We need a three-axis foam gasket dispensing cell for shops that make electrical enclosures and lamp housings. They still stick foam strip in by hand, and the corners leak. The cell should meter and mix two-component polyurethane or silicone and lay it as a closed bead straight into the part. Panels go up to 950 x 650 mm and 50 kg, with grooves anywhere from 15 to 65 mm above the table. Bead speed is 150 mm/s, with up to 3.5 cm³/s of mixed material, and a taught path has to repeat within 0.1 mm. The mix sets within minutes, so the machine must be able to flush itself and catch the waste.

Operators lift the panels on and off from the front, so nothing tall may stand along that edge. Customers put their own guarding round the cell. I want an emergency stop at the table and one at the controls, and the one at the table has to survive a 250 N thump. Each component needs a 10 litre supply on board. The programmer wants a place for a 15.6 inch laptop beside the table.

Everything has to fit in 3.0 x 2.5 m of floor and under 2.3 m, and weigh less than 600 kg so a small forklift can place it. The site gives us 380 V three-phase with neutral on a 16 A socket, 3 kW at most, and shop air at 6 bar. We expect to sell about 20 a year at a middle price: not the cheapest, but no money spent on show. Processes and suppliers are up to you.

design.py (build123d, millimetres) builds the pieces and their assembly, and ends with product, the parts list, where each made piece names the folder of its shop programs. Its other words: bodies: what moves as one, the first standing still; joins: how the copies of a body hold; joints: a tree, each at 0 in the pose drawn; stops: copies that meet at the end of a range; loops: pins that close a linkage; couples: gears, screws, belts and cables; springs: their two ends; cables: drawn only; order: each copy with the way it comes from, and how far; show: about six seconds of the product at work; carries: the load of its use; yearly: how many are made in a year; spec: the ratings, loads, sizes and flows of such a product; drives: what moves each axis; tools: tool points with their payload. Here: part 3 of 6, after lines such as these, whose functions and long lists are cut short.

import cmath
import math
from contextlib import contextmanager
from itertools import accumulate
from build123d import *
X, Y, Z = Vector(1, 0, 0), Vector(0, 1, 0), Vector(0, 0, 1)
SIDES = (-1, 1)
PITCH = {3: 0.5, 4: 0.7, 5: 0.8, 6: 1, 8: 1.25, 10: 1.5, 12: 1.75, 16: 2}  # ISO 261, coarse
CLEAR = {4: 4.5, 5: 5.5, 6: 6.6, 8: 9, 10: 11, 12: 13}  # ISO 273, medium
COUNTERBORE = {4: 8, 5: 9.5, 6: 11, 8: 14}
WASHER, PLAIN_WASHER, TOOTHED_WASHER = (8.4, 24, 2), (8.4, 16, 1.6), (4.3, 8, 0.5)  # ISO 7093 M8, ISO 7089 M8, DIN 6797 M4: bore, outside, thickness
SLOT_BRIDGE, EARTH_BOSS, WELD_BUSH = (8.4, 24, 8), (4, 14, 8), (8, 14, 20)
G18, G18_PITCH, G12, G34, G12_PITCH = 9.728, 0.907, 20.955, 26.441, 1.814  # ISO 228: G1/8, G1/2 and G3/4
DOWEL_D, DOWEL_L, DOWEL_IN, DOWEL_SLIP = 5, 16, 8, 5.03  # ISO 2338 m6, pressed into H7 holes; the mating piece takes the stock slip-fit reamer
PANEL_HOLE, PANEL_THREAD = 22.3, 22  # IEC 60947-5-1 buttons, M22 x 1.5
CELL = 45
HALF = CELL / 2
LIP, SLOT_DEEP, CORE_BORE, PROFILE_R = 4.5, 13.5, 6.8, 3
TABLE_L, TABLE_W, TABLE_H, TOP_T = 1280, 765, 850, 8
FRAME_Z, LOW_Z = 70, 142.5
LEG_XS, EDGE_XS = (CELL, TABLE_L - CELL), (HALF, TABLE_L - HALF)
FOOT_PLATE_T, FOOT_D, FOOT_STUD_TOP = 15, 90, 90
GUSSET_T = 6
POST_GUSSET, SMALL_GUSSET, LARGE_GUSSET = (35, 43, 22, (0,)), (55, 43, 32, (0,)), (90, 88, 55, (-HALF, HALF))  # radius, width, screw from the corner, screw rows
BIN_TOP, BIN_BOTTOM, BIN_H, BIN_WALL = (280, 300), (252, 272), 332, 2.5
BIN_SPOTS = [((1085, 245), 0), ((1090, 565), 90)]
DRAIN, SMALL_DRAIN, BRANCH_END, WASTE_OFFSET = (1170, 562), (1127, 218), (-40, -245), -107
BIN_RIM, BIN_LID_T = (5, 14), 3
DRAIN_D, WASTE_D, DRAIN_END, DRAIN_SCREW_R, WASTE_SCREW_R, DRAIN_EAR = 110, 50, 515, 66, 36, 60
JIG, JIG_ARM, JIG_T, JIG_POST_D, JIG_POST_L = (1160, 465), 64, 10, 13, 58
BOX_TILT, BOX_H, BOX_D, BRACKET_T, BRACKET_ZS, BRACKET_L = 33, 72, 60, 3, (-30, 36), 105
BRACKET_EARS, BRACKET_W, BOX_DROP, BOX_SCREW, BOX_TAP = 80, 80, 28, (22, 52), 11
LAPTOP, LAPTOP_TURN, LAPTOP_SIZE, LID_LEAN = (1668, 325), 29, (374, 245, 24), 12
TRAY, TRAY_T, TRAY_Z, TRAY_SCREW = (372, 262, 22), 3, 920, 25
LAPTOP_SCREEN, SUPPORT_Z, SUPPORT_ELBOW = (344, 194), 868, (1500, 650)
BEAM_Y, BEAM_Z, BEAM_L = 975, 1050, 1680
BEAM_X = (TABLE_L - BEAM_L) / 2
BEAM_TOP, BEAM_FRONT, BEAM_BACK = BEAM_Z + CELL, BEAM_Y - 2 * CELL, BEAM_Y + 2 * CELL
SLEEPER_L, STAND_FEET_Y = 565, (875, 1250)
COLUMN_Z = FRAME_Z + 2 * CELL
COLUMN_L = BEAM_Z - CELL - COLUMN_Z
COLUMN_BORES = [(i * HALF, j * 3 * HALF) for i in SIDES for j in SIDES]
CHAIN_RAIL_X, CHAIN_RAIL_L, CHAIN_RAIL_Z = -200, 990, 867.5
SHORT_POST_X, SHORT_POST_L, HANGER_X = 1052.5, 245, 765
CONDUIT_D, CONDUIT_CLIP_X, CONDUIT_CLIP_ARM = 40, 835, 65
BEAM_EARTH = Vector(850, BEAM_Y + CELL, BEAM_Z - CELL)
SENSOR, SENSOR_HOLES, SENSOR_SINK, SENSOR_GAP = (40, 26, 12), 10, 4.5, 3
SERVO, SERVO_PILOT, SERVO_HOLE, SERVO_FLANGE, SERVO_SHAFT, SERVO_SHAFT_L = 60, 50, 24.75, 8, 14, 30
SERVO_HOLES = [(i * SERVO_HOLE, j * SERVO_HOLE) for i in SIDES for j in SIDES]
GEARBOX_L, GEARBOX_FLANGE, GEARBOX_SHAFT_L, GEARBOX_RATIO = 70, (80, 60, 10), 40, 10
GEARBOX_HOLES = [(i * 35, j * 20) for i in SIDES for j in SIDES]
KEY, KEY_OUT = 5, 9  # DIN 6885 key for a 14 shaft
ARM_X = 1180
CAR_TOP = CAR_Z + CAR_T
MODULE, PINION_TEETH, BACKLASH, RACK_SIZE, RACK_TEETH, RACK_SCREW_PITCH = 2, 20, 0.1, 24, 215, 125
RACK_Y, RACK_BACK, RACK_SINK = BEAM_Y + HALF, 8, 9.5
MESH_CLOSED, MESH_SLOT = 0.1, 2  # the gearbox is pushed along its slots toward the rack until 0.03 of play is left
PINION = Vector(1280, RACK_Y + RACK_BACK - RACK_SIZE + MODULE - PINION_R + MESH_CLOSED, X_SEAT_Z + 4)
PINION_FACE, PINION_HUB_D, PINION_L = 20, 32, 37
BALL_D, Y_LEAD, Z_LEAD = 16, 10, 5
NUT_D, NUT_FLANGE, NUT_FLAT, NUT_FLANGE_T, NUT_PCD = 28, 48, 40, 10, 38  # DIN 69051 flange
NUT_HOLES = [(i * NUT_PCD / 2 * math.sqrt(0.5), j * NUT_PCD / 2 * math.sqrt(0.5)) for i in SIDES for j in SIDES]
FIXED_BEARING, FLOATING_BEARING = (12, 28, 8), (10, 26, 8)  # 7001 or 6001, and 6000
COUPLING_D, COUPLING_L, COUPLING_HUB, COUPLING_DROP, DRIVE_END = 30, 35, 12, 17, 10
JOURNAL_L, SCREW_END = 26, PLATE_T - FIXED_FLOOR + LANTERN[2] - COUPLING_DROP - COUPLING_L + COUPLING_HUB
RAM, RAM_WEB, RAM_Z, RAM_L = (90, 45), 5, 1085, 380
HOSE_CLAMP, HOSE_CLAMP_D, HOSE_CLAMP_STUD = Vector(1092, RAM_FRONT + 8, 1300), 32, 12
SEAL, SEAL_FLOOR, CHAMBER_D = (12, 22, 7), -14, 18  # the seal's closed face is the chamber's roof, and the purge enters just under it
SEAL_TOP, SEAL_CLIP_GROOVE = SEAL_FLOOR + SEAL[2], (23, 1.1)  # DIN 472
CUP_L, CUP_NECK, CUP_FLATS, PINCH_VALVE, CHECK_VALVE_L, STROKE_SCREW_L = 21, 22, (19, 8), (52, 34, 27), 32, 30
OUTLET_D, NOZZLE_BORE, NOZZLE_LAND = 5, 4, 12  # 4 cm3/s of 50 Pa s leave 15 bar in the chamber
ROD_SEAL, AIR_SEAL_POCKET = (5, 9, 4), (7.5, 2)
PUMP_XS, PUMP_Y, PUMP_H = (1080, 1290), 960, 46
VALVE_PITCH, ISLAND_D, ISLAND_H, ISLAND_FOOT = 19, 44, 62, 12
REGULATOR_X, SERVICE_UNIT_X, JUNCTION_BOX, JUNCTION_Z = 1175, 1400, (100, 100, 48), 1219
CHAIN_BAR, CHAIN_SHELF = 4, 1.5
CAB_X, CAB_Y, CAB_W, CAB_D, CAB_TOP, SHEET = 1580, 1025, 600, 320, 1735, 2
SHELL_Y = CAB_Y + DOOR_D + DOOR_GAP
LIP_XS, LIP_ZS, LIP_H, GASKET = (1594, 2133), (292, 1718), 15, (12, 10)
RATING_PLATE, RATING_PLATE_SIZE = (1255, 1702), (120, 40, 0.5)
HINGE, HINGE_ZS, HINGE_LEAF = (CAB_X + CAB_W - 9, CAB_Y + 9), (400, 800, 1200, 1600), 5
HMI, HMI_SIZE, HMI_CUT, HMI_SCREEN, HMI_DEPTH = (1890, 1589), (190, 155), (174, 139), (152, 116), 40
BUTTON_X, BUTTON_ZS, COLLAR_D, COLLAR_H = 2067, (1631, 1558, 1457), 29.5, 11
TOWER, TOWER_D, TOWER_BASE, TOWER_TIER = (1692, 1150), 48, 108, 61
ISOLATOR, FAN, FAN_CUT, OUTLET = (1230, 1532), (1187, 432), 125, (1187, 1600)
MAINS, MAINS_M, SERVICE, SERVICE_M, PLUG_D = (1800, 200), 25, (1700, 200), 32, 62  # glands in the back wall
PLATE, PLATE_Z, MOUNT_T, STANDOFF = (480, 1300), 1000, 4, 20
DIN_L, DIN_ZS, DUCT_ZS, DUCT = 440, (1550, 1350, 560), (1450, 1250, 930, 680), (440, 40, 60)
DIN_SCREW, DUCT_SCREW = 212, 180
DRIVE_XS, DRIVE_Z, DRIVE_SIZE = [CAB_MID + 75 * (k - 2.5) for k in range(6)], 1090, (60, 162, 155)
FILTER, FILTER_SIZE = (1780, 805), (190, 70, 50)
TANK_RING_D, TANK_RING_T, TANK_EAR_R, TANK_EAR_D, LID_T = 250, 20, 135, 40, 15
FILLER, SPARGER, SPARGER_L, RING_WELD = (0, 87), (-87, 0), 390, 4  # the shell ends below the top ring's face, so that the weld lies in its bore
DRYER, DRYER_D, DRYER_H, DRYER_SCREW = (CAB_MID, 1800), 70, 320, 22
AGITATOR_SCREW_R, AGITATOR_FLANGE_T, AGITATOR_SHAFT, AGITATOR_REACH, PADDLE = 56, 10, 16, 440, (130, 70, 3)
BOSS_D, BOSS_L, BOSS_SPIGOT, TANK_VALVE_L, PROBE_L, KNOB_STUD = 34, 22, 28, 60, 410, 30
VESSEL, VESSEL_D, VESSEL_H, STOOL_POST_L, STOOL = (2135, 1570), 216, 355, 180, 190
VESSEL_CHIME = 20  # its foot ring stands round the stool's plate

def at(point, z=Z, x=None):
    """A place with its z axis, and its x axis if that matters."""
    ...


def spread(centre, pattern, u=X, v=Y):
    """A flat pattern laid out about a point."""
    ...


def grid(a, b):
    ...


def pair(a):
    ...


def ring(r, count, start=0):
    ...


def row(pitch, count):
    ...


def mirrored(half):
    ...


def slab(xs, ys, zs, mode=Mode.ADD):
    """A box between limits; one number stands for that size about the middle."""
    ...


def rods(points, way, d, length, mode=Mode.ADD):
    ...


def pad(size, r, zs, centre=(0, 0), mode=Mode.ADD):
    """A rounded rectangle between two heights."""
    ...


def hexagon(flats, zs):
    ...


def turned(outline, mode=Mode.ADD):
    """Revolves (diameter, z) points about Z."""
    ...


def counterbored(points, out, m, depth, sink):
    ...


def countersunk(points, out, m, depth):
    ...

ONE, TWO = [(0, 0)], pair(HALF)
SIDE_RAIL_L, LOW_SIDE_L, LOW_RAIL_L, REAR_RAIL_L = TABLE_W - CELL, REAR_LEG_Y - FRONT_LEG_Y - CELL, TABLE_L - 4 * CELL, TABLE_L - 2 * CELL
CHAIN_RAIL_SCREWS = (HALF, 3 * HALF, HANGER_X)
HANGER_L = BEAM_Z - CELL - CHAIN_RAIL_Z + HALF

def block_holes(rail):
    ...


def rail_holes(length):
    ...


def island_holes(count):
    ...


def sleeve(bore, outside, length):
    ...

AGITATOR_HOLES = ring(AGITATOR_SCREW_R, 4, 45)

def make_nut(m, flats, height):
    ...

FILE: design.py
def make_saddle():
    """A mount for a cable tie, with its screw's seat on z = 2."""
    with BuildPart() as part:
        pad((22, 14), 2, (0, 9))
        slab(10, 14, (2, 9), Mode.SUBTRACT)
        slab(22, 6, (3.5, 6), Mode.SUBTRACT)
        rods([(0, 0, 0)], Z, CLEAR[4], 2, Mode.SUBTRACT)
    return part.part


def make_cable_tie():
    with BuildPart() as part:
        turned([(HOSE_CLAMP_D, -2.4), (HOSE_CLAMP_D + 2.6, -2.4), (HOSE_CLAMP_D + 2.6, 2.4), (HOSE_CLAMP_D, 2.4)])
        slab((HOSE_CLAMP_D / 2, HOSE_CLAMP_D / 2 + 7), 6, 8)
        slab((HOSE_CLAMP_D / 2, HOSE_CLAMP_D / 2 + 18), 1.3, 4.8)
    return part.part


HOSE_CLAMP_REACH = ARM_X - RAM[0] / 2 - HOSE_CLAMP.X


def make_hose_clamp():
    """Its stud points to -z, and the lines pass along y."""
    with BuildPart() as part:
        rods([(0, -10, HOSE_CLAMP_REACH)], Y, HOSE_CLAMP_D + 8, 20)
        hexagon(13, (0, HOSE_CLAMP_REACH - HOSE_CLAMP_D / 2))
        rods([(0, 0, 0)], -Z, 6, HOSE_CLAMP_STUD)
        slab(8, 20, (HOSE_CLAMP_REACH, HOSE_CLAMP_REACH + HOSE_CLAMP_D / 2 + 7))
        rods([(0, -10, HOSE_CLAMP_REACH)], Y, HOSE_CLAMP_D, 20, Mode.SUBTRACT)
    return part.part


def make_post_cap():
    with BuildPart() as part:
        turned([(0, 1), (JIG_POST_D, 1), (JIG_POST_D + 1.6, 0), (JIG_POST_D + 1.6, -14), (JIG_POST_D - 0.4, -14), (JIG_POST_D - 0.4, 0), (0, 0)])
    return part.part


# ======================================================================================================================
# Bought parts: guides and drives; balls, windings and gear teeth inside them are left out
# ======================================================================================================================
def rail_section(rail, play):
    w, h = rail["w"] / 2 + play, rail["h"]
    waist = w - 0.135 * rail["w"]
    with BuildSketch(Plane.YZ) as section:
        Polygon(*mirrored([(w, 0), (w, 0.45 * h), (waist, 0.58 * h), (waist, 0.68 * h), (w, 0.8 * h), (w, h + play)]), align=None)
    return section.sketch


def make_rail(rail, length):
    section, mouths = rail_section(rail, 0), spread((0, 0, rail["h"]), rail_holes(length))
    with BuildPart() as part:
        extrude(section, amount=length / 2, both=True)
        rods(mouths, -Z, rail["hole"], rail["h"], Mode.SUBTRACT)
        rods(mouths, -Z, rail["head"], rail["sink"], Mode.SUBTRACT)
    return part.part


def make_block(rail):
    section, (w, length, steel) = rail_section(rail, 0.05), rail["block"]
    with BuildPart() as part:
        slab(steel, w, (rail["gap"], rail["top"]))
        slab(length, w - 1.4, (rail["gap"], rail["top"] - 1.2))
        extrude(section, amount=length / 2, both=True, mode=Mode.SUBTRACT)
        rods(spread((0, 0, rail["top"]), block_holes(rail)), -Z, rail["m"], rail["m"] + 1, Mode.SUBTRACT)
    return part.part


RACK_L = RACK_TEETH * math.pi * MODULE
RACK_SCREWS = row(RACK_SCREW_PITCH, 11)


def make_rack():
    """Along x about its middle, screws on y = 0; the teeth point to -y."""
    pitch, lean = math.pi * MODULE, math.tan(math.radians(20))
    line = RACK_BACK - RACK_SIZE + MODULE
    root, tip = pitch / 4 + 1.25 * MODULE * lean, pitch / 4 - MODULE * lean
    teeth = [((k + 0.5) * pitch - RACK_L / 2 + a, line + b) for k in range(RACK_TEETH) for a, b in ((-root, 1.25 * MODULE), (-tip, -MODULE), (tip, -MODULE), (root, 1.25 * MODULE))]
    with BuildPart() as part:
        with BuildSketch():
            Polygon((-RACK_L / 2, RACK_BACK), (-RACK_L / 2, line + 1.25 * MODULE), *teeth, (RACK_L / 2, line + 1.25 * MODULE), (RACK_L / 2, RACK_BACK), align=None)
        extrude(amount=RACK_SIZE)
        counterbored(spread((0, 0, RACK_SIZE), RACK_SCREWS), Z, 6, RACK_SIZE, RACK_SINK)
    return part.part


def make_ball_screw(thread):
    """The fixed shoulder is z = 0 and the drive end points to +z."""
    far = -thread - FLOATING_BEARING[2]
    with BuildPart() as part:
        turned([(0, SCREW_END), (DRIVE_END - 1, SCREW_END), (DRIVE_END, SCREW_END - 0.5), (DRIVE_END, JOURNAL_L), (12, JOURNAL_L), (12, 0), (BALL_D, 0), (BALL_D, -thread), (10, -thread), (10, far), (9.6, far),
                (9.6, far - 1.1), (10, far - 1.1), (10, far - 3), (0, far - 3)])
    return part.part


def make_ball_nut(length):
    with BuildPart() as part:
        turned([(BALL_D + 0.1, NUT_FLANGE_T), (NUT_FLANGE, NUT_FLANGE_T), (NUT_FLANGE, 0), (NUT_D - 0.02, 0), (NUT_D - 0.02, NUT_FLANGE_T - length), (BALL_D + 0.1, NUT_FLANGE_T - length)])
        slab(NUT_FLAT, NUT_FLANGE, 2 * length, Mode.INTERSECT)
        rods(spread((0, 0, 0), NUT_HOLES + [(0, j * NUT_PCD / 2) for j in SIDES]), Z, CLEAR[5], NUT_FLANGE_T, Mode.SUBTRACT)
    return part.part


def race(bearing):
    return bearing[0] + 0.32 * (bearing[1] - bearing[0])


def make_inner_ring(bearing):
    return sleeve(bearing[0], race(bearing), bearing[2])


def make_outer_ring(bearing):
    """With its balls and shields, which stand back from the faces."""
    _, outside, w = bearing
    bore, rim = race(bearing) + 0.1, outside - 4.4
    with BuildPart() as part:
        turned([(bore, 0.3), (rim, 0.3), (rim, 0), (outside, 0), (outside, w), (rim, w), (rim, w - 0.3), (bore, w - 0.3)])
    return part.part


def make_circlip():
    with BuildPart() as part:
        with BuildSketch():
            with Locations((0, 0.35)):
                Circle(6.25)
            with Locations((0, -6.2)):
                RectangleRounded(8.4, 3.6, 1.2)
            Circle(4.8, mode=Mode.SUBTRACT)
            Rectangle(2.4, 9, align=(Align.CENTER, Align.MAX), mode=Mode.SUBTRACT)
            with Locations((-2.7, -6.3), (2.7, -6.3)):
                Circle(0.75, mode=Mode.SUBTRACT)
        extrude(amount=1)
    return part.part


def make_bore_circlip():
    r = SEAL_CLIP_GROOVE[0] / 2
    with BuildPart() as part:
        with BuildSketch():
            Circle(r - 0.01)
            with Locations((0, -0.5)):
                Circle(r - 2, mode=Mode.SUBTRACT)
            with Locations((0, -8.3)):
                RectangleRounded(13, 3.6, 1.2)
            Rectangle(5.1, r, align=(Align.CENTER, Align.MAX), mode=Mode.SUBTRACT)
            Circle(r - 0.01, mode=Mode.INTERSECT)
            with Locations((-4.5, -8.2), (4.5, -8.2)):
                Circle(1, mode=Mode.SUBTRACT)
        extrude(amount=1)
    return part.part


def jaws(count, start, zs):
    """Sectors of 45 degrees on the coupling's rim."""
    with BuildSketch(Plane.XY.offset(zs[0])) as plan:
        with PolarLocations(0, count, start_angle=start):
            Polygon((1, 0), *ring(COUPLING_D, 8, -22.5)[:2], align=None)
        Circle(COUPLING_D / 2, mode=Mode.INTERSECT)
        Circle(COUPLING_D / 3, mode=Mode.SUBTRACT)
    extrude(plan.sketch, amount=zs[1] - zs[0], dir=Z)


def make_coupling_hub(bore):
    with BuildPart() as part:
        turned([(bore, 0), (COUPLING_D, 0), (COUPLING_D, COUPLING_HUB), (bore, COUPLING_HUB)])
        jaws(2, 0, (COUPLING_HUB, COUPLING_L - COUPLING_HUB - 0.5))
        slab(1, (0, COUPLING_D), (0, COUPLING_HUB), Mode.SUBTRACT)
        rods([(6, 10.5, COUPLING_HUB / 2)], X, 6, 10, Mode.SUBTRACT)
    return part.part


def make_spider():
    h = COUPLING_L - 2 * COUPLING_HUB
    with BuildPart() as part:
        turned([(SERVO_SHAFT + 1, 0), (COUPLING_D * 2 / 3, 0), (COUPLING_D * 2 / 3, h), (SERVO_SHAFT + 1, h)])
        jaws(4, 45, (0, h))
    return part.part


def servo_plugs(length):
    """Mouths of the power and encoder sockets; they open toward the flange."""
    return Vector(-13, SERVO / 2 + 8, length - 50), Vector(13, SERVO / 2 + 8, length - 28)


def make_servo(length):
    """The flange's face is z = 0 and the shaft points to -z."""
    with BuildPart() as part:
        pad((SERVO, SERVO), 4, (0, length))
        for x, y in SERVO_HOLES:
            pad((16, 16), 4.6, (SERVO_FLANGE, length), (x * 1.13, y * 1.13), Mode.SUBTRACT)
        chamfer(part.faces().sort_by(Axis.Z)[-1].edges().filter_by(GeomType.LINE).group_by(SortBy.LENGTH)[-1], 1)
        rods([(0, 0, 0)], -Z, SERVO_PILOT - 0.02, 3)
        for plug in servo_plugs(length):
            slab((plug.X - 7, plug.X + 7), (SERVO / 2 - 2, SERVO / 2 + 15), (plug.Z, plug.Z + 20))
        rods(spread((0, 0, 0), SERVO_HOLES), Z, CLEAR[5], SERVO_FLANGE, Mode.SUBTRACT)
        rods([(0, 0, -3)], Z, SERVO_SHAFT + 0.1, 33, Mode.SUBTRACT)
    return part.part


def make_servo_rotor():
    with BuildPart() as part:
        turned([(0, 30), (SERVO_SHAFT, 30), (SERVO_SHAFT, 0.5 - SERVO_SHAFT_L), (SERVO_SHAFT - 1, -SERVO_SHAFT_L), (0, -SERVO_SHAFT_L)])
    return part.part


GEARBOX_HUB = GEARBOX_L - SERVO_SHAFT_L - 3


def make_gearbox():
    """Its output flange seats on z = 0; the motor seats on top."""
    with BuildPart() as part:
        pad(GEARBOX_FLANGE[:2], 4, (0, GEARBOX_FLANGE[2]))
        rods([(0, 0, 0)], Z, SERVO - 2, GEARBOX_L)
        pad((SERVO, SERVO), 4, (GEARBOX_L - 24, GEARBOX_L))
        rods([(0, 0, 0)], -Z, SERVO_PILOT - 0.02, 5)
        with BuildSketch():
            with Locations(GEARBOX_HOLES):
                SlotCenterToCenter(MESH_SLOT, CLEAR[5], rotation=90)
        extrude(amount=GEARBOX_FLANGE[2], mode=Mode.SUBTRACT)
        rods(spread((0, 0, GEARBOX_L), SERVO_HOLES), -Z, 5, 14, Mode.SUBTRACT)
        rods([(0, 0, GEARBOX_L)], -Z, SERVO_PILOT, 4, Mode.SUBTRACT)
        rods([(0, 0, GEARBOX_HUB)], Z, 26.1, GEARBOX_L, Mode.SUBTRACT)
        rods([(0, 0, -5)], Z, 17.1, GEARBOX_L, Mode.SUBTRACT)
    return part.part


def make_gearbox_input():
    with BuildPart() as part:
        turned([(0, GEARBOX_HUB), (26, GEARBOX_HUB), (26, GEARBOX_L - 6), (SERVO_SHAFT, GEARBOX_L - 6), (SERVO_SHAFT, GEARBOX_HUB + 2), (0, GEARBOX_HUB + 2)])
        slab(1, (0, 13), (GEARBOX_L - 20, GEARBOX_L), Mode.SUBTRACT)
        rods([(4, 10, GEARBOX_L - 12)], X, 5, 10, Mode.SUBTRACT)
    return part.part


def make_gearbox_output():
    """Shaft 14 h6 with its DIN 6885 key."""
    shoulder = PINION.Z + PINION_L - CAR_TOP
    with BuildPart() as part:
        turned([(0, GEARBOX_HUB - 0.1), (17, GEARBOX_HUB - 0.1), (17, shoulder), (SERVO_SHAFT - 0.01, shoulder), (SERVO_SHAFT - 0.01, -GEARBOX_SHAFT_L), (0, -GEARBOX_SHAFT_L)])
        slab((0, KEY_OUT), KEY - 0.02, (2 - GEARBOX_SHAFT_L, shoulder - 2))
    return part.part


PUMP_PORTS = {  # mouth, way out, thread, pitch, depth, bore
    "in": (Vector(0, GEARBOX_FLANGE[1] / 2, 20), Y, G12, G12_PITCH, 13, 14),
    "out": (Vector(0, -GEARBOX_FLANGE[1] / 2, 14), -Y, G18, G18_PITCH, 8, 6),
    "sensor": (Vector(GEARBOX_FLANGE[0] / 2, 0, 22), X, G18, G18_PITCH, 8, 5),
    "relief": (Vector(-GEARBOX_FLANGE[0] / 2, 0, 22), -X, G12, G12_PITCH, 16, 10),  # between the pump's outlet and its inlet
}


def make_pump():
    with BuildPart() as part:
        pad(GEARBOX_FLANGE[:2], 4, (0, PUMP_H))
        rods(spread((0, 0, 0), GEARBOX_HOLES), Z, CLEAR[5], PUMP_H, Mode.SUBTRACT)
        rods([(0, 0, PUMP_H)], -Z, SERVO_PILOT, 6, Mode.SUBTRACT)
        rods([(0, 0, 3)], Z, 26.1, PUMP_H - 15.9, Mode.SUBTRACT)
        rods([(0, 0, 3)], Z, 20, PUMP_H, Mode.SUBTRACT)
        for mouth, out, size, _, depth, bore in PUMP_PORTS.values():
            rods([mouth], -out, size, depth, Mode.SUBTRACT)
            rods([mouth], -out, bore, 30, Mode.SUBTRACT)
    return part.part


def make_pump_gear():
    with BuildPart() as part:
        turned([(0, 3), (26, 3), (26, PUMP_H - 13), (SERVO_SHAFT, PUMP_H - 13), (SERVO_SHAFT, 5), (0, 5)])
        slab((0, KEY_OUT + 0.3), KEY, (5, PUMP_H), Mode.SUBTRACT)
    return part.part


def make_bypass_valve():
    with BuildPart() as part:
        turned([(0, -15), (G12, -15), (G12, 1), (20, 1), (20, 22), (14, 22), (14, 30), (0, 30)])
        hexagon(24, (0, 9))
    return part.part


def make_switch():
    with BuildPart() as part:
        pad(SENSOR[:2], 2, (0, SENSOR[2]))
        rods(spread((0, 0, 0), pair(SENSOR_HOLES)), Z, CLEAR[4], SENSOR[2], Mode.SUBTRACT)
        rods(spread((0, 0, SENSOR[2]), pair(SENSOR_HOLES)), -Z, COUNTERBORE[4], SENSOR_SINK, Mode.SUBTRACT)
    return part.part

def chain_cheeks(chain, ends):
    """Side plates about pins at (x, way into the link, outer half or inner); each is halved where its neighbour laps it."""
    h, w, t = chain["h"], chain["w"], chain["t"]
    length = chain["p"] * (1 if len(ends) == 2 else 0.8)
    for j in SIDES:
        slab((0, length), (j * w / 2, j * (w / 2 - t)), h)
        rods([(x, j * w / 2, 0) for x, _, _ in ends], Y * -j, h, t)
        for x, way, outer in ends:
            face, inward = (j * (w / 2 - t), Y * j) if outer else (j * w / 2, Y * -j)
            rods([(x, face, 0)], inward, h + 0.4, t / 2 + 0.1, Mode.SUBTRACT)
            slab((x, x + way * 0.3 * h), (face, face + inward.Y * (t / 2 + 0.1)), h, Mode.SUBTRACT)
    rods([(x, -w / 2, 0) for x, _, _ in ends], Y, h / 3, w, Mode.SUBTRACT)


def make_chain_link(chain):
    p, h = chain["p"], chain["h"]
    with BuildPart() as part:
        chain_cheeks(chain, [(0, 1, True), (p, -1, False)])
        for k in SIDES:
            slab((0.33 * p, 0.67 * p), chain["w"] - 2 * chain["t"], (k * h / 2, k * (h / 2 - CHAIN_BAR)))
        for z in chain["shelves"]:
            slab((0.42 * p, 0.58 * p), chain["w"] - 2 * chain["t"], (z, z + CHAIN_SHELF))
    return part.part


def make_chain_end(chain, outer):
    p, h = chain["p"], chain["h"]
    with BuildPart() as part:
        chain_cheeks(chain, [(0, 1, outer)])
        slab((0.3 * p, 0.8 * p), chain["w"] - 2 * chain["t"], (-h / 2, CHAIN_BAR - h / 2))
        countersunk(spread((p / 2, 0, CHAIN_BAR - h / 2), pair(chain["screw"]), Y, X), Z, chain["m"], CHAIN_BAR)
    return part.part


def make_chain_clamp(chain):
    """Strain relief in an end link: it grips each line in a hole of its own."""
    p = chain["p"]
    with BuildPart() as part:
        slab((0.62 * p, 0.8 * p), chain["w"] - 2 * chain["t"], chain["h"] - 2 * CHAIN_BAR)
        for d, spots in chain["lanes"].items():
            rods(spread((0, 0, 0), spots, Y, Z), X, d, p, Mode.SUBTRACT)
    return part.part


def make_conduit_clip():
    """Hangs from z = 0 by its foot, which points to -x."""
    with BuildPart() as part:
        slab((-CONDUIT_CLIP_ARM - 15, 0), 30, (-GUSSET_T, 0))
        rods([(0, 0, 0)], -Z, CONDUIT_D + 8, 25)
        rods([(0, 0, 0)], -Z, CONDUIT_D, 25, Mode.SUBTRACT)
        rods([(-CONDUIT_CLIP_ARM, 0, 0)], -Z, CLEAR[8], GUSSET_T, Mode.SUBTRACT)
    return part.part


def make_chain_pin(chain):
    d = chain["h"] / 3
    with BuildPart() as part:
        turned([(0, 1), (1.3 * d, 1), (1.4 * d, 0), (d - 0.1, 0), (d - 0.1, -chain["t"]), (0, -chain["t"])])
    return part.part


# ======================================================================================================================
# Bought parts: fluids
# ======================================================================================================================
FITTINGS = {  # thread, pitch, its length, flats, body, height, bore, hose
    "Push-in fitting": (5, PITCH[5], 4, 9, 8.8, 18, 2.5, 4),
    "Hose end": (G18, G18_PITCH, 6, 14, 13.6, 30, 6, 11),
    "Return hose end": (G12, G12_PITCH, 11, 24, 13.6, 34, 8, 11),
    "Suction hose end": (G12, G12_PITCH, 11, 27, 25, 32, 14, 21),
}


def make_fitting(size):
    thread, _, reach, flats, body, h, bore, hose = size
    with BuildPart() as part:
        turned([(0, -reach), (thread, -reach), (thread, 1), (body, 1), (body, h - 1), (body - 1, h), (0, h)])
        hexagon(flats, (0, h / 4))
        rods([(0, 0, h / 3)], Z, hose, h, Mode.SUBTRACT)
        rods([(0, 0, -reach)], Z, bore, h + reach, Mode.SUBTRACT)
    return part.part


def make_check_valve():
    with BuildPart() as part:
        turned([(0, -6), (G18, -6), (G18, 1), (13, 1), (13, CHECK_VALVE_L), (0, CHECK_VALVE_L)])
        hexagon(15, (0, 14))
        rods([(0, 0, 14)], Z, 6, CHECK_VALVE_L, Mode.SUBTRACT)
        rods([(0, 0, -6)], Z, 3, CHECK_VALVE_L, Mode.SUBTRACT)
    return part.part


def make_pinch_valve():
    w, d, h = PINCH_VALVE
    with BuildPart() as part:
        pad((w, d), 3, (-h, 0))
        rods([(0, 0, 0), (0, 0, 9 - h)], -Z, G18, 9, Mode.SUBTRACT)
        rods([(0, 0, 0)], -Z, OUTLET_D, h, Mode.SUBTRACT)
        rods([(-w / 2, 0, -h / 2)], X, 5, 6, Mode.SUBTRACT)
    return part.part


def make_shaft_seal():
    """Its face toward the chamber, on z = 0, is closed."""
    bore, outside, w = SEAL
    with BuildPart() as part:
        turned([(outside + 0.25, 0), (outside + 0.25, w), (bore + 1, w), (bore - 0.4, 2), (bore - 0.4, 0)])
    return part.part


def make_rod_seal():
    bore, outside, w = ROD_SEAL
    with BuildPart() as part:
        turned([(bore - 0.4, 0.4), (bore + 1.2, 0.4), (bore + 1.2, 2), (outside - 1.2, 2), (outside - 1.2, 0.4), (outside + 0.4, 0.4), (outside, w), (bore, w)])
    return part.part


def make_stroke_screw():
    with BuildPart() as part:
        turned([(0, 6), (22, 6), (24, 5), (24, 1), (22, 0), (6, 0), (6, -STROKE_SCREW_L), (0, -STROKE_SCREW_L)])
    return part.part


def make_pressure_sensor():
    with BuildPart() as part:
        turned([(0, -7), (G18, -7), (G18, 1), (15, 1), (15, 12), (30, 12), (30, 40), (26, 44), (0, 44)])
        hexagon(19, (0, 8))
    return part.part


def make_valve_island(count):
    valves = row(VALVE_PITCH, count)
    with BuildPart() as part:
        slab(count * VALVE_PITCH + 2 * ISLAND_FOOT, ISLAND_D, (0, 6))
        slab(count * VALVE_PITCH + 2, ISLAND_D, (0, 22))
        for x, _ in valves:
            pad((VALVE_PITCH - 1, ISLAND_D - 4), 2, (22, ISLAND_H), (x, 0))
        rods(spread((0, 0, 0), island_holes(count)), Z, CLEAR[4], 6, Mode.SUBTRACT)
        rods(spread((0, ISLAND_D / 2, 12), valves), -Y, 6, 12, Mode.SUBTRACT)
    return part.part


def make_regulator(inlet=False):
    """Hangs by its ear from z = 0; the gauge faces -y, and the plug for the shop's air hose +x. The dump valve sits behind."""
    with BuildPart() as part:
        slab((-42, 20), 30, (-GUSSET_T, 0))
        pad((40, 40), 4, (-42, 0))
        turned([(0, -42), (32, -42), (32, -78), (22, -88), (0, -88)])
        rods([(0, -20, -22)], -Y, 36, 14)
        rods([(-32, 0, 0)], -Z, CLEAR[8], GUSSET_T, Mode.SUBTRACT)
        if inlet:
            rods([(20, 0, -22)], X, 17, 7)
            rods([(20, 0, -22)], X, 12, 27)
            rods([(0, 0, -22)], X, 7.2, 47, Mode.SUBTRACT)
            slab((-20, -4), (20, 50), (-42, -12))
            slab((-22, -2), (26, 48), (-74, -42))
    return part.part


def make_junction_box():
    w, h, d = JUNCTION_BOX
    with BuildPart() as part:
        pad((w, h), 6, (0, d))
        fillet(part.edges().group_by(Axis.Z)[-1], 3)
        pad((20, h + 32), 4, (0, 4))
        rods(spread((0, 0, 0), pair(h / 2 + 8), Y, X), Z, CLEAR[5], 4, Mode.SUBTRACT)
    return part.part


def pipe(points, d, mode=Mode.ADD):
    with BuildLine() as way:
        FilletPolyline(*points, radius=0.7 * WASTE_D)
    with BuildSketch(Plane(way.line @ 0, z_dir=way.line % 0)) as section:
        Circle(d / 2)
    sweep(section.sketch, way.line, mode=mode)


def drain_ears(r, start):
    for x, y in ring(r, 3, start):
        rods([(0.9 * x, 0.9 * y, 0), (x, y, 0)], -Z, 16, 12)
    rods(spread((0, 0, 0), ring(r, 3, start)), -Z, 4, 10, Mode.SUBTRACT)


def make_drain():
    """Hangs under the tabletop at z = 0, with a branch to the front bin."""
    drop = DRAIN_END - TABLE_H
    branch = [(0, 0, drop + 110), (-25, -170, drop + 110), (*BRANCH_END, drop + 70), (*BRANCH_END, drop)]
    with BuildPart() as part:
        turned([(0, 0), (DRAIN_D, 0), (DRAIN_D, drop + 165), (DRAIN_D + 12, drop + 162), (DRAIN_D + 12, drop + 145), (DRAIN_D, drop + 142), (DRAIN_D, drop), (0, drop)])
        drain_ears(DRAIN_SCREW_R, DRAIN_EAR)
        pipe(branch, WASTE_D)
        pipe(branch, WASTE_D - 4, Mode.SUBTRACT)
        rods([(0, 0, 0)], -Z, DRAIN_D - 5.4, -drop, Mode.SUBTRACT)
    return part.part


def make_waste_pipe():
    drop = DRAIN_END - TABLE_H
    way = [(0, 0, 0), (0, 0, drop + 120), (WASTE_OFFSET, 0, drop + 70), (WASTE_OFFSET, 0, drop)]
    with BuildPart() as part:
        pipe(way, WASTE_D)
        drain_ears(WASTE_SCREW_R, 90)
        rods([(0, 0, -110), (WASTE_OFFSET, 0, drop + 12)], Z, WASTE_D + 8, 14)
        pipe(way, WASTE_D - 4, Mode.SUBTRACT)
    return part.part


def make_bin():
    def body(inset, floor, mode):
        with BuildSketch(Plane.XY.offset(floor)) as low:
            RectangleRounded(BIN_BOTTOM[0] - 2 * inset, BIN_BOTTOM[1] - 2 * inset, 30 - inset)
        with BuildSketch(Plane.XY.offset(BIN_H)) as high:
            RectangleRounded(BIN_TOP[0] - 2 * inset, BIN_TOP[1] - 2 * inset, 36 - inset)
        loft([low.sketch, high.sketch], mode=mode)

    with BuildPart() as part:
        body(0, 0, Mode.ADD)
        pad([side + 2 * BIN_RIM[0] for side in BIN_TOP], 41, (BIN_H - BIN_RIM[1], BIN_H))
        for offset, _ in row(90, 3):
            slab((offset - 2, offset + 2), BIN_TOP[1] + 6, (BIN_H - 45, BIN_H))
            slab(BIN_TOP[0] + 6, (offset - 2, offset + 2), (BIN_H - 45, BIN_H))
        body(BIN_WALL, BIN_WALL, Mode.SUBTRACT)
    return part.part


def make_bin_lid(n, pipes):
    """Lies on the nth bin's rim at z = 0, with a hole under each pipe: its place and its size."""
    (x, y), turn = BIN_SPOTS[n]
    with BuildPart() as part:
        pad([side + 2 * BIN_RIM[0] for side in BIN_TOP], 41, (0, BIN_LID_T))
        pad([side - 2 * BIN_WALL - 2 for side in BIN_TOP], 32.5, (-8, 0))
        pad([side - 2 * BIN_WALL - 7 for side in BIN_TOP], 30, (-5.5, BIN_LID_T), mode=Mode.SUBTRACT)
        for (px, py), d in pipes:
            rods([Vector(px - x, py - y, -8).rotate(Axis.Z, -turn)], Z, d, 8, Mode.SUBTRACT)
    return part.part


FRONT_BIN_PIPES = [((SMALL_DRAIN[0] + WASTE_OFFSET, SMALL_DRAIN[1]), WASTE_D + 8), ((DRAIN[0] + BRANCH_END[0], DRAIN[1] + BRANCH_END[1]), WASTE_D + 8)]
REAR_BIN_PIPES = [(DRAIN, DRAIN_D + 2)]


def make_star_knob():
    with BuildPart() as part:
        with BuildSketch(Plane.XY.offset(17)):
            Circle(25)
            with PolarLocations(27, 7):
                Circle(7, mode=Mode.SUBTRACT)
        extrude(amount=15)
        turned([(0, 34), (26, 34), (36, 32), (18, 14), (18, 0), (10, 0), (10, -KNOB_STUD), (0, -KNOB_STUD)])
    return part.part


def make_probe():
    with BuildPart() as part:
        turned([(0, 62), (26, 62), (26, 8), (G12, 8), (G12, -LID_T), (8, -LID_T), (8, -PROBE_L), (0, -PROBE_L)])
        hexagon(24, (0, 10))
    return part.part


def make_relief_valve():
    with BuildPart() as part:
        turned([(0, 48), (12, 48), (20, 42), (20, 8), (G12, 8), (G12, -LID_T), (0, -LID_T)])
        hexagon(24, (0, 10))
    return part.part


BACK_PRESSURE_H = 48


def make_back_pressure_valve():
    """The return hose's end screws into its top; the setting screw points to +y."""
    with BuildPart() as part:
        turned([(0, BACK_PRESSURE_H), (28, BACK_PRESSURE_H), (28, 1), (G12, 1), (G12, -LID_T), (0, -LID_T)])
        hexagon(27, (0, 10))
        rods([(0, 0, 24)], Y, 16, 38)
        rods([(0, 0, BACK_PRESSURE_H)], -Z, G12, 13, Mode.SUBTRACT)
        rods([(0, 0, -LID_T)], Z, 8, BACK_PRESSURE_H + LID_T, Mode.SUBTRACT)
    return part.part


def make_filling_valve():
    with BuildPart() as part:
        turned([(0, 74), (34, 74), (34, 56), (30, 56), (30, 1), (G34, 1), (G34, -LID_T), (0, -LID_T)])
        hexagon(32, (0, 10))
        rods([(0, 0, 34)], Y, 12, 22)
        slab((-24, 24), (20, 24), (28, 40))
        rods([(0, 0, -LID_T)], Z, 20, LID_T + 24, Mode.SUBTRACT)
    return part.part


def make_sparger():
    with BuildPart() as part:
        turned([(0, 50), (14, 50), (14, 36), (20, 36), (20, 8), (G12, 8), (G12, -LID_T), (8, -LID_T), (8, 40 - SPARGER_L), (14, 40 - SPARGER_L), (14, -SPARGER_L), (0, -SPARGER_L)])
        hexagon(24, (0, 10))
        rods([(0, 0, 50)], -Z, 6, 16, Mode.SUBTRACT)
    return part.part


def make_dryer():
    with BuildPart() as part:
        pad((DRYER_D, DRYER_D), 8, (0, 20))
        rods([(0, 0, 0)], Z, DRYER_D - 6, DRYER_H)
        pad((DRYER_D, DRYER_D), 8, (DRYER_H - 35, DRYER_H))
        rods(spread((0, 0, DRYER_H), grid(18, 18)), -Z, 6, 14, Mode.SUBTRACT)
        rods(spread((0, 0, 0), pair(DRYER_SCREW)), Z, 6, 14, Mode.SUBTRACT)
    return part.part


TANK_AIR_INLET = Vector(0, -28, 25)


def make_tank_regulator():
    with BuildPart() as part:
        turned([(0, 80), (24, 80), (26, 52), (32, 50), (32, 10), (G12, 10), (G12, -LID_T), (0, -LID_T)])
        hexagon(24, (0, 10))
        rods([(-14, 0, 32)], -X, 36, 16)
        rods([TANK_AIR_INLET], Y, 12, 16)
        rods([TANK_AIR_INLET], Y, 6, 28, Mode.SUBTRACT)
        rods([(0, 0, -LID_T)], Z, 6, LID_T + TANK_AIR_INLET.Z, Mode.SUBTRACT)
    return part.part


def make_tank_valve():
    """Hangs from z = 0 by its G1/2 nipple."""
    with BuildPart() as part:
        turned([(0, 12), (G12, 12), (G12, -1), (28, -1), (28, -36), (25, -38), (25, -TANK_VALVE_L), (0, -TANK_VALVE_L)])
        hexagon(30, (-9, 0))
        rods([(0, 0, -22)], Y, 12, 22)
        slab((-6, 6), (20, 24), (-50, -14))
        rods([(0, 0, -24)], X, 22, 24)
        rods([(0, 0, 12)], -Z, 15, TANK_VALVE_L + 12, Mode.SUBTRACT)
        rods([(0, 0, -TANK_VALVE_L)], Z, FITTINGS["Suction hose end"][-1], 18, Mode.SUBTRACT)
    return part.part


def make_agitator():
    with BuildPart() as part:
        turned([(0, 263), (82, 263), (92, 255), (92, 110), (70, 100), (70, AGITATOR_FLANGE_T), (124, AGITATOR_FLANGE_T), (124, 0), (0, 0)])
        slab((40, 86), 56, (172, 222))
        rods([(68, 0, 172)], -Z, 18, 20)
        rods(spread((0, 0, 0), AGITATOR_HOLES), Z, CLEAR[6], AGITATOR_FLANGE_T, Mode.SUBTRACT)
        rods([(0, 0, 0)], Z, AGITATOR_SHAFT + 0.1, 60, Mode.SUBTRACT)
    return part.part


PADDLE_FLAT, PADDLE_Z = AGITATOR_SHAFT / 2 - 3, PADDLE[1] / 2 - AGITATOR_REACH


def make_agitator_shaft():
    with BuildPart() as part:
        rods([(0, 0, 60)], -Z, AGITATOR_SHAFT, AGITATOR_REACH + 60)
        slab(AGITATOR_SHAFT, (-AGITATOR_SHAFT, -PADDLE_FLAT), (-AGITATOR_REACH, PADDLE[1] - AGITATOR_REACH), Mode.SUBTRACT)
        rods(spread((0, -PADDLE_FLAT, PADDLE_Z), pair(15), Z, X), Y, 5, AGITATOR_SHAFT, Mode.SUBTRACT)
    return part.part


def make_vessel():
    d, h = VESSEL_D, VESSEL_H
    with BuildPart() as part:
        turned([(0, VESSEL_CHIME), (STOOL + 2, VESSEL_CHIME), (STOOL + 2, 0), (d - 14, 0), (d - 4, 6), (d - 4, 24), (d + 4, 28), (d + 4, 36), (d - 4, 40), (d - 4, h - 44), (d + 4, h - 40), (d + 4, h - 32), (d - 4, h - 28), (d - 4, h - 8), (d - 30, h), (120, h + 8),
                (120, h + 24), (0, h + 24)])
        rods([(0, 0, VESSEL_CHIME + 2)], Z, d - 20, h - VESSEL_CHIME - 12, Mode.SUBTRACT)
        rods(spread((0, 0, h + 24), pair(36)), Z, 16, 34)
    return part.part


# ======================================================================================================================
# Bought parts: controls
# ======================================================================================================================
def make_box_half(w, zs):
    """A button box lies on z = 0, its top toward +y."""
    with BuildPart() as part:
        pad((w, BOX_H), 6, zs)
        if zs[0]:
            fillet(part.edges().group_by(Axis.Z)[-1], 3)
            rods(spread((0, 0, zs[1]), grid(w / 2 - 9, BOX_H / 2 - 9)), -Z, 7, 4, Mode.SUBTRACT)
        else:
            rods(spread((0, BOX_H / 2 - BOX_SCREW[1], 0), pair(BOX_SCREW[0])), Z, 4, BOX_TAP, Mode.SUBTRACT)
    return part.part


def make_box_collar():
    with BuildPart() as part:
        turned([(0, 0), (COLLAR_D, 0), (COLLAR_D, COLLAR_H), (0, COLLAR_H)])
    return part.part


def make_box_gland():
    with BuildPart() as part:
        turned([(0, 0), (20, 0), (20, 22), (14, 28), (0, 28)])
        hexagon(22, (0, 5))
    return part.part


def make_button_face():
    with BuildPart() as part:
        turned([(0, 0), (24, 0), (24, 3), (20, 5), (0, 5)])
    return part.part


def make_mushroom():
    with BuildPart() as part:
        turned([(0, 0), (22, 0), (22, 9), (40, 11), (40, 22), (30, 27), (0, 28)])
    return part.part


def make_button_barrel():
    """With its legend plate, which points to +y."""
    with BuildPart() as part:
        turned([(0, COLLAR_H), (COLLAR_D, COLLAR_H), (COLLAR_D, 0), (PANEL_THREAD, 0), (PANEL_THREAD, -14), (0, -14)])
        pad((34, 50), 4, (0, 1.5), (0, 9))
    return part.part


def make_contact_block(w, h, depth):
    """Screws onto an M22 barrel and bears behind the panel on z = 0."""
    with BuildPart() as part:
        rods([(0, 0, 0)], -Z, 29, 13)
        slab(w, h, (-depth, -13))
        rods([(0, 0, 0)], -Z, PANEL_THREAD, 14, Mode.SUBTRACT)
    return part.part


def make_isolator_plate():
    with BuildPart() as part:
        pad((50, 50), 4, (0, 7))
        rods([(0, 0, 0)], -Z, PANEL_THREAD, 14)
    return part.part


def make_isolator_knob():
    with BuildPart() as part:
        turned([(0, 0), (42, 0), (40, 16), (0, 16)])
        pad((14, 42), 5, (16, 34))
    return part.part


def make_panel_bezel():
    with BuildPart() as part:
        pad(HMI_SIZE, 4, (0, 6))
        slab(HMI_CUT[0] - 1, HMI_CUT[1] - 1, (-HMI_DEPTH, 0))
        slab(*HMI_SCREEN, (4, 6), Mode.SUBTRACT)
    return part.part


def make_panel_screen():
    with BuildPart() as part:
        slab(*HMI_SCREEN, (4, 5.5))
    return part.part


def make_panel_clamp():
    with BuildPart() as part:
        slab(*HMI_SIZE, (-SHEET - 8, -SHEET))
        slab(HMI_CUT[0] - 1, HMI_CUT[1] - 1, 40, Mode.SUBTRACT)
    return part.part


def make_tower_base():
    with BuildPart() as part:
        turned([(10, -14), (PANEL_THREAD, -14), (PANEL_THREAD, 0), (TOWER_D, 0), (TOWER_D, TOWER_BASE), (0, TOWER_BASE), (0, 0), (10, 0)])
        with PolarLocations(TOWER_D / 2, 12):
            slab(3, 3, (TOWER_BASE - 36, TOWER_BASE - 8), Mode.SUBTRACT)
    return part.part


def make_tower_lens():
    with BuildPart() as part:
        turned([(0, 0), (TOWER_D - 2, 0), (TOWER_D, 3), (TOWER_D, TOWER_TIER - 3), (TOWER_D - 2, TOWER_TIER), (0, TOWER_TIER)])
    return part.part


def make_tower_cap():
    with BuildPart() as part:
        turned([(0, 0), (TOWER_D, 0), (TOWER_D, 10), (TOWER_D - 8, 16), (0, 16)])
    return part.part


def make_louvre(depth):
    """Snaps into the wall from outside, which is z = 0; a fan makes it deep."""
    inside = FAN_CUT - 0.4
    with BuildPart() as part:
        pad((150, 150), 5, (0, 5))
        slab(inside, inside, (-depth, 0))
        with BuildSketch(Plane.XZ):
            Polygon(*mirrored([(FAN_CUT / 2 + 0.5, -SHEET), (inside / 2, -SHEET - 4)]), align=None)
        extrude(amount=10, both=True)
        slab(inside - 3, inside - 3, (-depth, 2), Mode.SUBTRACT)
        with GridLocations(1, 12, 1, 10):
            slab(inside - 8, 5, (0, 5), Mode.SUBTRACT)
        if depth > 30:
            slab(inside, 6, (-depth, 4 - depth))
            rods([(0, 0, -depth)], Z, 46, 30)
            with PolarLocations(38, 7):
                with Locations(Location((0, 0, 17 - depth), (35, 0, 0))):
                    Box(40, 26, 1.5)
    return part.part


def make_gland(m, bore):
    with BuildPart() as part:
        turned([(bore, -12), (m, -12), (m, 1), (m + 3, 1), (m + 3, 0.7 * m + 8), (bore + 2, 0.7 * m + 14), (bore, 0.7 * m + 14)])
        hexagon(m + 6, (0, 6))
        rods([(0, 0, 0)], Z, bore, 6, Mode.SUBTRACT)
    return part.part


LOCK_REACH = SHELL_Y + SHEET - CAB_Y


def make_lock_body():
    with BuildPart() as part:
        pad((32, 116), 4, (0, 9), (0, 30))
        rods([(0, 0, 0)], -Z, PANEL_THREAD, 16)
        rods([(0, 0, 9)], -Z, 16.1, 12, Mode.SUBTRACT)
        rods([(0, 0, 0)], -Z, 10.1, 16, Mode.SUBTRACT)
        rods([(0, 52, 9)], -Z, 14, 2, Mode.SUBTRACT)
    return part.part


def make_lock_spindle():
    with BuildPart() as part:
        turned([(0, 11), (16, 11), (16, -3), (10, -3), (10, -LOCK_REACH), (0, -LOCK_REACH)])
        slab(2, 10, (6, 11), Mode.SUBTRACT)
        slab(7, 7, (-LOCK_REACH - 3, -LOCK_REACH))
    return part.part


def make_lock_tongue():
    """Its leading edge is bent back as a ramp, which draws the door onto its gasket."""
    with BuildPart() as part:
        pad((14, 14), 2, (-LOCK_REACH - 3, -LOCK_REACH))
        with BuildSketch(Plane.YZ.offset(-6)) as blade:
            with Locations((0, -LOCK_REACH)):
                Polygon((-7, -6.5), (2, -3), (10, -3), (10, 0), (2, 0), (-7, -3.5), align=None)
        extrude(blade.sketch, amount=23, dir=-X)
        slab(7, 7, 100, Mode.SUBTRACT)
    return part.part


def make_hinge_foot():
    """The pin stands on the axis; the leaf is cranked to pass round the door's edge."""
    with BuildPart() as part:
        turned([(0, -25), (10, -25), (10, 0), (6, 0), (6, 18), (0, 18)])
        slab((-20, 0), (-HINGE_LEAF, 0), (-25, -1))
        slab((-20, HINGE_LEAF - 20), (0, SHELL_Y - HINGE[1]), (-25, -1))
        slab((-21, -9), (SHELL_Y - HINGE[1] - 2, SHELL_Y - HINGE[1]), (-100, -1))
    return part.part


def make_hinge_socket():
    """Its lug lies along the door's flange, and meets the foot's leaf when the door is open."""
    with BuildPart() as part:
        turned([(6.1, 0), (10, 0), (10, 25), (0, 25), (0, 19), (6.1, 19)])
        slab(HINGE_LEAF, (CAB_Y + SHEET - HINGE[1], -4), (1, 25))
        slab((-25, 3), (CAB_Y + SHEET - HINGE[1], CAB_Y + SHEET + 2 - HINGE[1]), (1, 100))
        slab((3.5, 6), (-2, 11), (1, 25))
        slab((3, 6), (4.5, 11), (-24, 25))
    return part.part


def make_door_gasket():
    w, h = LIP_XS[1] - LIP_XS[0], LIP_ZS[1] - LIP_ZS[0]
    with BuildPart() as part:
        pad((w + GASKET[0], h + GASKET[0]), 8, (0, GASKET[1]))
        pad((w - GASKET[0], h - GASKET[0]), 2, (0, GASKET[1]), mode=Mode.SUBTRACT)
    return part.part


def make_rating_plate():
    with BuildPart() as part:
        pad(RATING_PLATE_SIZE[:2], 3, (0, RATING_PLATE_SIZE[2]))
    return part.part


def make_standoff():
    return make_nut(6, 10, STANDOFF)


def make_din_rail():
    """EN 60715, 35 x 7.5."""
    with BuildPart() as part:
        with BuildSketch(Plane.YZ):
            Polygon(*mirrored([(13.5, 0), (13.5, 6.5), (17.5, 6.5), (17.5, 7.5), (12.5, 7.5), (12.5, 1)]), align=None)
        extrude(amount=DIN_L / 2, both=True)
        rods(spread((0, 0, 0), pair(DIN_SCREW)), Z, CLEAR[4], 1, Mode.SUBTRACT)
    return part.part


def din_terminals(w):
    return row(17.5, int(w / 17.5))


def make_din_device(w, h, depth):
    """Clips on a DIN rail that lies along x on z = 0."""
    with BuildPart() as part:
        slab(w, h, (3.5, 0.7 * depth))
        slab(w, h / 2, (0.7 * depth, depth))
        slab(w, 35, (6.5, 7.5), Mode.SUBTRACT)
        slab(w, 31, (0, 7.5), Mode.SUBTRACT)
        rods([(x, j * 0.38 * h, 0.7 * depth) for x, _ in din_terminals(w) for j in SIDES], -Z, 6, 5, Mode.SUBTRACT)
    return part.part


def make_duct():
    length, w, h = DUCT
    with BuildPart() as part:
        slab(length, w, (0, h))
        slab(length, w - 4, (2, h), Mode.SUBTRACT)
        with GridLocations(25, 1, 17, 1):
            slab(10, w, (10, h), Mode.SUBTRACT)
        rods(spread((0, 0, 0), pair(DUCT_SCREW)), Z, CLEAR[4], 2, Mode.SUBTRACT)
    return part.part


def make_servo_drive():
    w, h, depth = DRIVE_SIZE
    with BuildPart() as part:
        slab(w, h, (0, depth))
        slab(w, h + 24, (0, 4))
        with Locations((-w / 2 + 4, 0), (-w / 2 + 10, 0), (-w / 2 + 16, 0)):
            slab(3, h, (12, depth), Mode.SUBTRACT)
        with Locations((12, -50), (12, 0), (12, 50)):
            slab(16, 36, (depth, depth + 10))
        rods(spread((0, 0, 0), pair(h / 2 + 6), Y, X), Z, CLEAR[4], 4, Mode.SUBTRACT)
    return part.part


def make_mains_filter():
    w, h, depth = FILTER_SIZE
    with BuildPart() as part:
        pad((w, h), 3, (0, depth))
        slab(w + 28, h - 20, (0, 2))
        rods(spread((0, 0, 0), pair(w / 2 + 7)), Z, CLEAR[4], 2, Mode.SUBTRACT)
    return part.part


def make_earth_lug():
    with BuildPart() as part:
        turned([(4.3, 0), (9, 0), (9, 1), (4.3, 1)])
        slab(5, (-18, -3), (0, 1))
        slab(5, (-18, -8), (0, 5))
    return part.part


def make_mains_plug():
    with BuildPart() as part:
        turned([(0, 0), (26, 0), (44, 30), (50, 80), (PLUG_D, 84), (PLUG_D, 98), (56, 98), (56, 135), (50, 135), (50, 100), (0, 100)])
        rods(spread((0, 0, 100), ring(13.25, 5)), Z, 5, 33)
    return part.part


def make_laptop():
    """Stands on z = 0 and faces -y."""
    w, d, h = LAPTOP_SIZE
    with BuildPart() as part:
        pad((w, d), 12, (3, h))
        rods(spread((0, 0, 0), grid(w / 2 - 30, d / 2 - 25)), Z, 16, 3)
        pad((w - 36, 104), 2, (h - 2, h), (0, 28), Mode.SUBTRACT)
        pad((96, 54), 3, (h - 1, h), (-20, -72), Mode.SUBTRACT)
        with Locations((0, 28)):
            with GridLocations(18.6, 17, 18, 6):
                slab(16, 14.5, (h - 2, h))
        with BuildSketch(LID):
            RectangleRounded(w, d, 12)
        extrude(amount=-8)
        with BuildSketch(LID):
            Rectangle(*LAPTOP_SCREEN)
        extrude(amount=-1, mode=Mode.SUBTRACT)
    return part.part


LID_UP = Vector(0, math.sin(math.radians(LID_LEAN)), math.cos(math.radians(LID_LEAN)))
LID = Plane(Vector(0, LAPTOP_SIZE[1] / 2 - 14, LAPTOP_SIZE[2] - 4) + LID_UP * (LAPTOP_SIZE[1] / 2), x_dir=X, z_dir=X.cross(LID_UP))


def make_laptop_screen():
    with BuildPart() as part:
        with BuildSketch(LID.offset(-1)):
            Rectangle(*LAPTOP_SCREEN)
        extrude(amount=0.8)
    return part.part


TRAY_X = Vector(math.cos(math.radians(LAPTOP_TURN)), math.sin(math.radians(LAPTOP_TURN)))
TRAY_SCREWS = spread((*LAPTOP, TRAY_Z), grid(TRAY_SCREW, TRAY_SCREW), TRAY_X, Z.cross(TRAY_X))
SUPPORT = Vector(TABLE_L, BEAM_Y - HALF, SUPPORT_Z)
SUPPORT_HOLES = [(0, 0, z) for z in (-150, 32)]


def make_support_arm():
    """Its wall plate lies on x = 0; two links reach to the head under the tray."""
    knuckles = [Vector(34, 0), Vector(*SUPPORT_ELBOW) - Vector(SUPPORT.X, SUPPORT.Y), Vector(*LAPTOP) - Vector(SUPPORT.X, SUPPORT.Y)]
    top = TRAY_Z - TRAY_T - SUPPORT_Z
    with BuildPart() as part:
        slab((0, GUSSET_T), 44, (-170, 46))
        with BuildSketch(Plane.XZ):
            Polygon((0, -120), (GUSSET_T, -120), (50, -20), (0, -20), align=None)
        extrude(amount=5, both=True)
        for a, b in zip(knuckles, knuckles[1:]):
            with BuildSketch(Plane.XY.offset(-20)):
                SlotCenterPoint((a + b) / 2, b, 40)
            extrude(amount=38)
        rods([p - Z * 22 for p in knuckles[:2]], Z, 58, 42)
        rods([knuckles[2] - Z * 42], Z, 72, top + 42 - 8)
        rods([knuckles[2] + Z * top], -Z, 84, 8)
        rods(SUPPORT_HOLES, X, CLEAR[8], GUSSET_T, Mode.SUBTRACT)
        rods([p - SUPPORT - Z * TRAY_T for p in TRAY_SCREWS], -Z, 4, 8, Mode.SUBTRACT)
    return part.part


# ======================================================================================================================
# Assembly: each copy is entered once, with its place, its body and its step in the order
# ======================================================================================================================
places, bodies, joins, joints, stops, couples, loops, drives, springs = {}, {"frame": []}, [], [], [], [], [], [], []
benches, body_in_hand, bench_count = [[]], ["frame"], {}
O = Vector()
# All screws of the moving axes are set with thread lock, named so or not, and so are the pistons on their needles; bought fittings come with their seals
THREAD_LOCK, SHORT_GRIPS = ", thread lock", ("Button screw M8x25", "Sunk screw M5x10", "Sunk screw M4x8", "Cap screw M5x12", "Stainless screw M5x12")


@contextmanager
def on(body):
    body_in_hand.append(body)
    yield
    body_in_hand.pop()


@contextmanager
def bench(name, way, travel, **more):
    """What is put inside is built aside, and comes in as one."""
    bench_count[name] = bench_count.get(name, 0) + 1
    name = f"{name} {bench_count[name]}"
    benches.append([])
    yield
    steps = benches.pop()
    benches[-1].append({"group": name, "steps": steps})
    step(["@" + name], way, travel, **more)


def copies(piece, spots, body=None):
    first = len(places.setdefault(piece, []))
    places[piece] += spots
    names = [f"{piece}-{first + k + 1}" for k in range(len(spots))]
    bodies.setdefault(body or body_in_hand[-1], []).extend(names)
    return names


def step(names, way, travel, **more):
    benches[-1].append({"put": list(names), **more} if "path" in more or "in_place" in more else {"put": list(names), "from": list(way), "travel": travel, **more})


def put(piece, spots, way=Z, travel=60, **more):
    names = copies(piece, spots)
    step(names, way, travel, **more)
    return names


def one(piece, spot, way=Z, travel=60, **more):
    return put(piece, [spot], way, travel, **more)[0]


def unit(parts, way, travel):
    """The parts of one bought unit, each (piece, place) or (piece, place, body)."""
    names = [copies(piece, [spot], *body)[0] for piece, spot, *body in parts]
    step(names, way, travel)
    return names


def join(kind, first, *others):
    joins.extend([first, other, kind] for other in others)


def hinge(name, parent, point, axis, **more):
    joints.append({"name": name, "type": "hinge", "on": parent, "moves": name, "at": list(point), "axis": list(axis), **more})


def slide(name, parent, body, point, axis, travel):
    joints.append({"name": name, "type": "slide", "on": parent, "moves": body, "at": list(point), "axis": list(axis), "range": list(travel)})


def dowels(points, out, host):
    """They are pressed into the host's face, and stand out of it for the piece that slips over them."""
    for name in put(f"Dowel {DOWEL_D}x{DOWEL_L}", [at(Vector(p) - out * DOWEL_IN, out) for p in points], out, DOWEL_L):
        join("press", name, host)


def screws(m, length, points, out, grip=0, kind="Cap screw", then=()):
    """Their heads bear grip above the points, and look along out. then: the rest of their way, where they lie deep inside."""
    way = {"path": [list(out * (length + 1)), *map(list, then)]} if then else {}
    piece = f"{kind} M{m}x{length}"
    return put(piece + THREAD_LOCK * (piece in SHORT_GRIPS), [at(Vector(p) + out * grip, out) for p in points], out, length + 10, **way)


def hammer_nuts(m, points, out, along, open_end=0):
    """Under points of a slot's face. They are dropped in and turned, or pushed in from the slot's open end."""
    spots = [at(Vector(p) - out * LIP, out, along) for p in points]
    if open_end:
        return put(f"Hammer nut M{m}", spots, along, open_end)
    for p, spot in zip(points, spots):
        put(f"Hammer nut M{m}", [spot], out, 20, turn={"at": list(p), "axis": list(out), "angle": 90})


def member(piece, spot, way, travel, low=(), high=(), length=0):
    """A length of profile with its core screws started; it is pushed along the slots that take their heads."""
    with bench(piece.lower(), way, travel):
        name, frame = one(piece, spot), Plane(spot)
        for bores, z, out in ((low, 0, -frame.z_dir), (high, length, frame.z_dir)):
            if bores:
                screws(8, 25, [frame.from_local_coords((x, y, z)) for x, y in bores], out, LIP, "Button screw")
    return name


def gusset(size, corner, u, v):
    """In the corner between two faces that run along u and v."""
    _, _, s, rows = size
    faces = [([Vector(corner) + along * s + u.cross(v) * y for y in rows], out, along) for along, out in ((u, v), (v, u))]
    for points, out, along in faces:
        hammer_nuts(8, points, out, along)
    put("Small gusset" if size is SMALL_GUSSET else "Large gusset", [at(corner, v, u)], (u + v).normalized(), 20)
    for points, out, along in faces:
        screws(8, 16, points, out, GUSSET_T, then=[along * 50])


def table_foot(x, y, length):
    one("Foot plate", at((x, y, FRAME_Z), -Z, X), -Z, 20)
    screws(8, length, spread((x, y, FRAME_Z), TWO), -Z, GUSSET_T)
    with bench("foot", -Z, 50):
        one("Table foot", at((x, y, 0)))
        one("Nut M16", at((x, y, FRAME_Z - FOOT_PLATE_T), -Z))


earths = {}


def earth(name, point, out, tail, boss_on=None):
    """An earth wire's own screw, with lug and toothed washer, on bare metal; thin walls get a welded boss."""
    point = Vector(point)
    if boss_on:
        join("weld", one("Earth boss", at(point, out), out, 20), boss_on)
        point += out * EARTH_BOSS[2]
    one("Toothed washer M4", at(point, out), out, 20)
    one("Earth lug", at(point + out * TOOTHED_WASHER[2], out, out.cross(tail)), out, 20)
    screws(4, 8, [point], out, TOOTHED_WASHER[2] + 1, "Button screw")
    earths[name] = (body_in_hand[-1], point + tail * 17 + out * 3, tail)


def saddle(point, out, along, length):
    one("Tie saddle", at(point, out, along), out, 20)
    screws(4, length, [point], out, 2, "Button screw")


def end_caps(piece, start, length, across):
    for end, out in ((Vector(start), -X), (Vector(start) + X * length, X)):
        yield one(piece, at(end, out, across), out, 20)


# ---- Stand: it is built on its back, from the beam down
BEAM_UNDER = BEAM_Z - CELL
beam = one("Beam", at((BEAM_X, BEAM_Y, BEAM_Z), X, Y))
member("Hanger", at((HANGER_X, BEAM_BACK - HALF, BEAM_UNDER - HANGER_L)), X, 765, high=ONE, length=HANGER_L)
member("Short post", at((SHORT_POST_X, BEAM_Y - HALF, BEAM_UNDER - SHORT_POST_L)), X, 465, high=ONE, length=SHORT_POST_L)
for i, x in zip(SIDES, LEG_XS):
    member("Column", at((x, BEAM_Y, COLUMN_Z)), X * i, 305, COLUMN_BORES, COLUMN_BORES, COLUMN_L)
member("Cross tie", at((2 * CELL, BEAM_Y, COLUMN_Z + CELL), X, Y), -Z, 100, grid(HALF, HALF), grid(HALF, HALF), LOW_RAIL_L)
put("Sleeper", [at((x, TABLE_W, FRAME_Z + CELL), Y, X) for x in LEG_XS], Y, 310)
for i, x in zip(SIDES, LEG_XS):
    for j in SIDES:
        gusset(LARGE_GUSSET, (x - i * CELL, BEAM_Y + j * CELL, BEAM_UNDER), X * -i, -Z)
    gusset(LARGE_GUSSET, (x - i * CELL, BEAM_Y, COLUMN_Z + 2 * CELL), X * -i, Z)
    for y in STAND_FEET_Y:
        hammer_nuts(8, spread((x, y, FRAME_Z), TWO), -Z, Y)
        table_foot(x, y, 16)
earth("beam", BEAM_EARTH, -Z, Y)
hammer_nuts(8, [(x, BEAM_BACK, CHAIN_RAIL_Z) for x in CHAIN_RAIL_SCREWS], Y, Z)
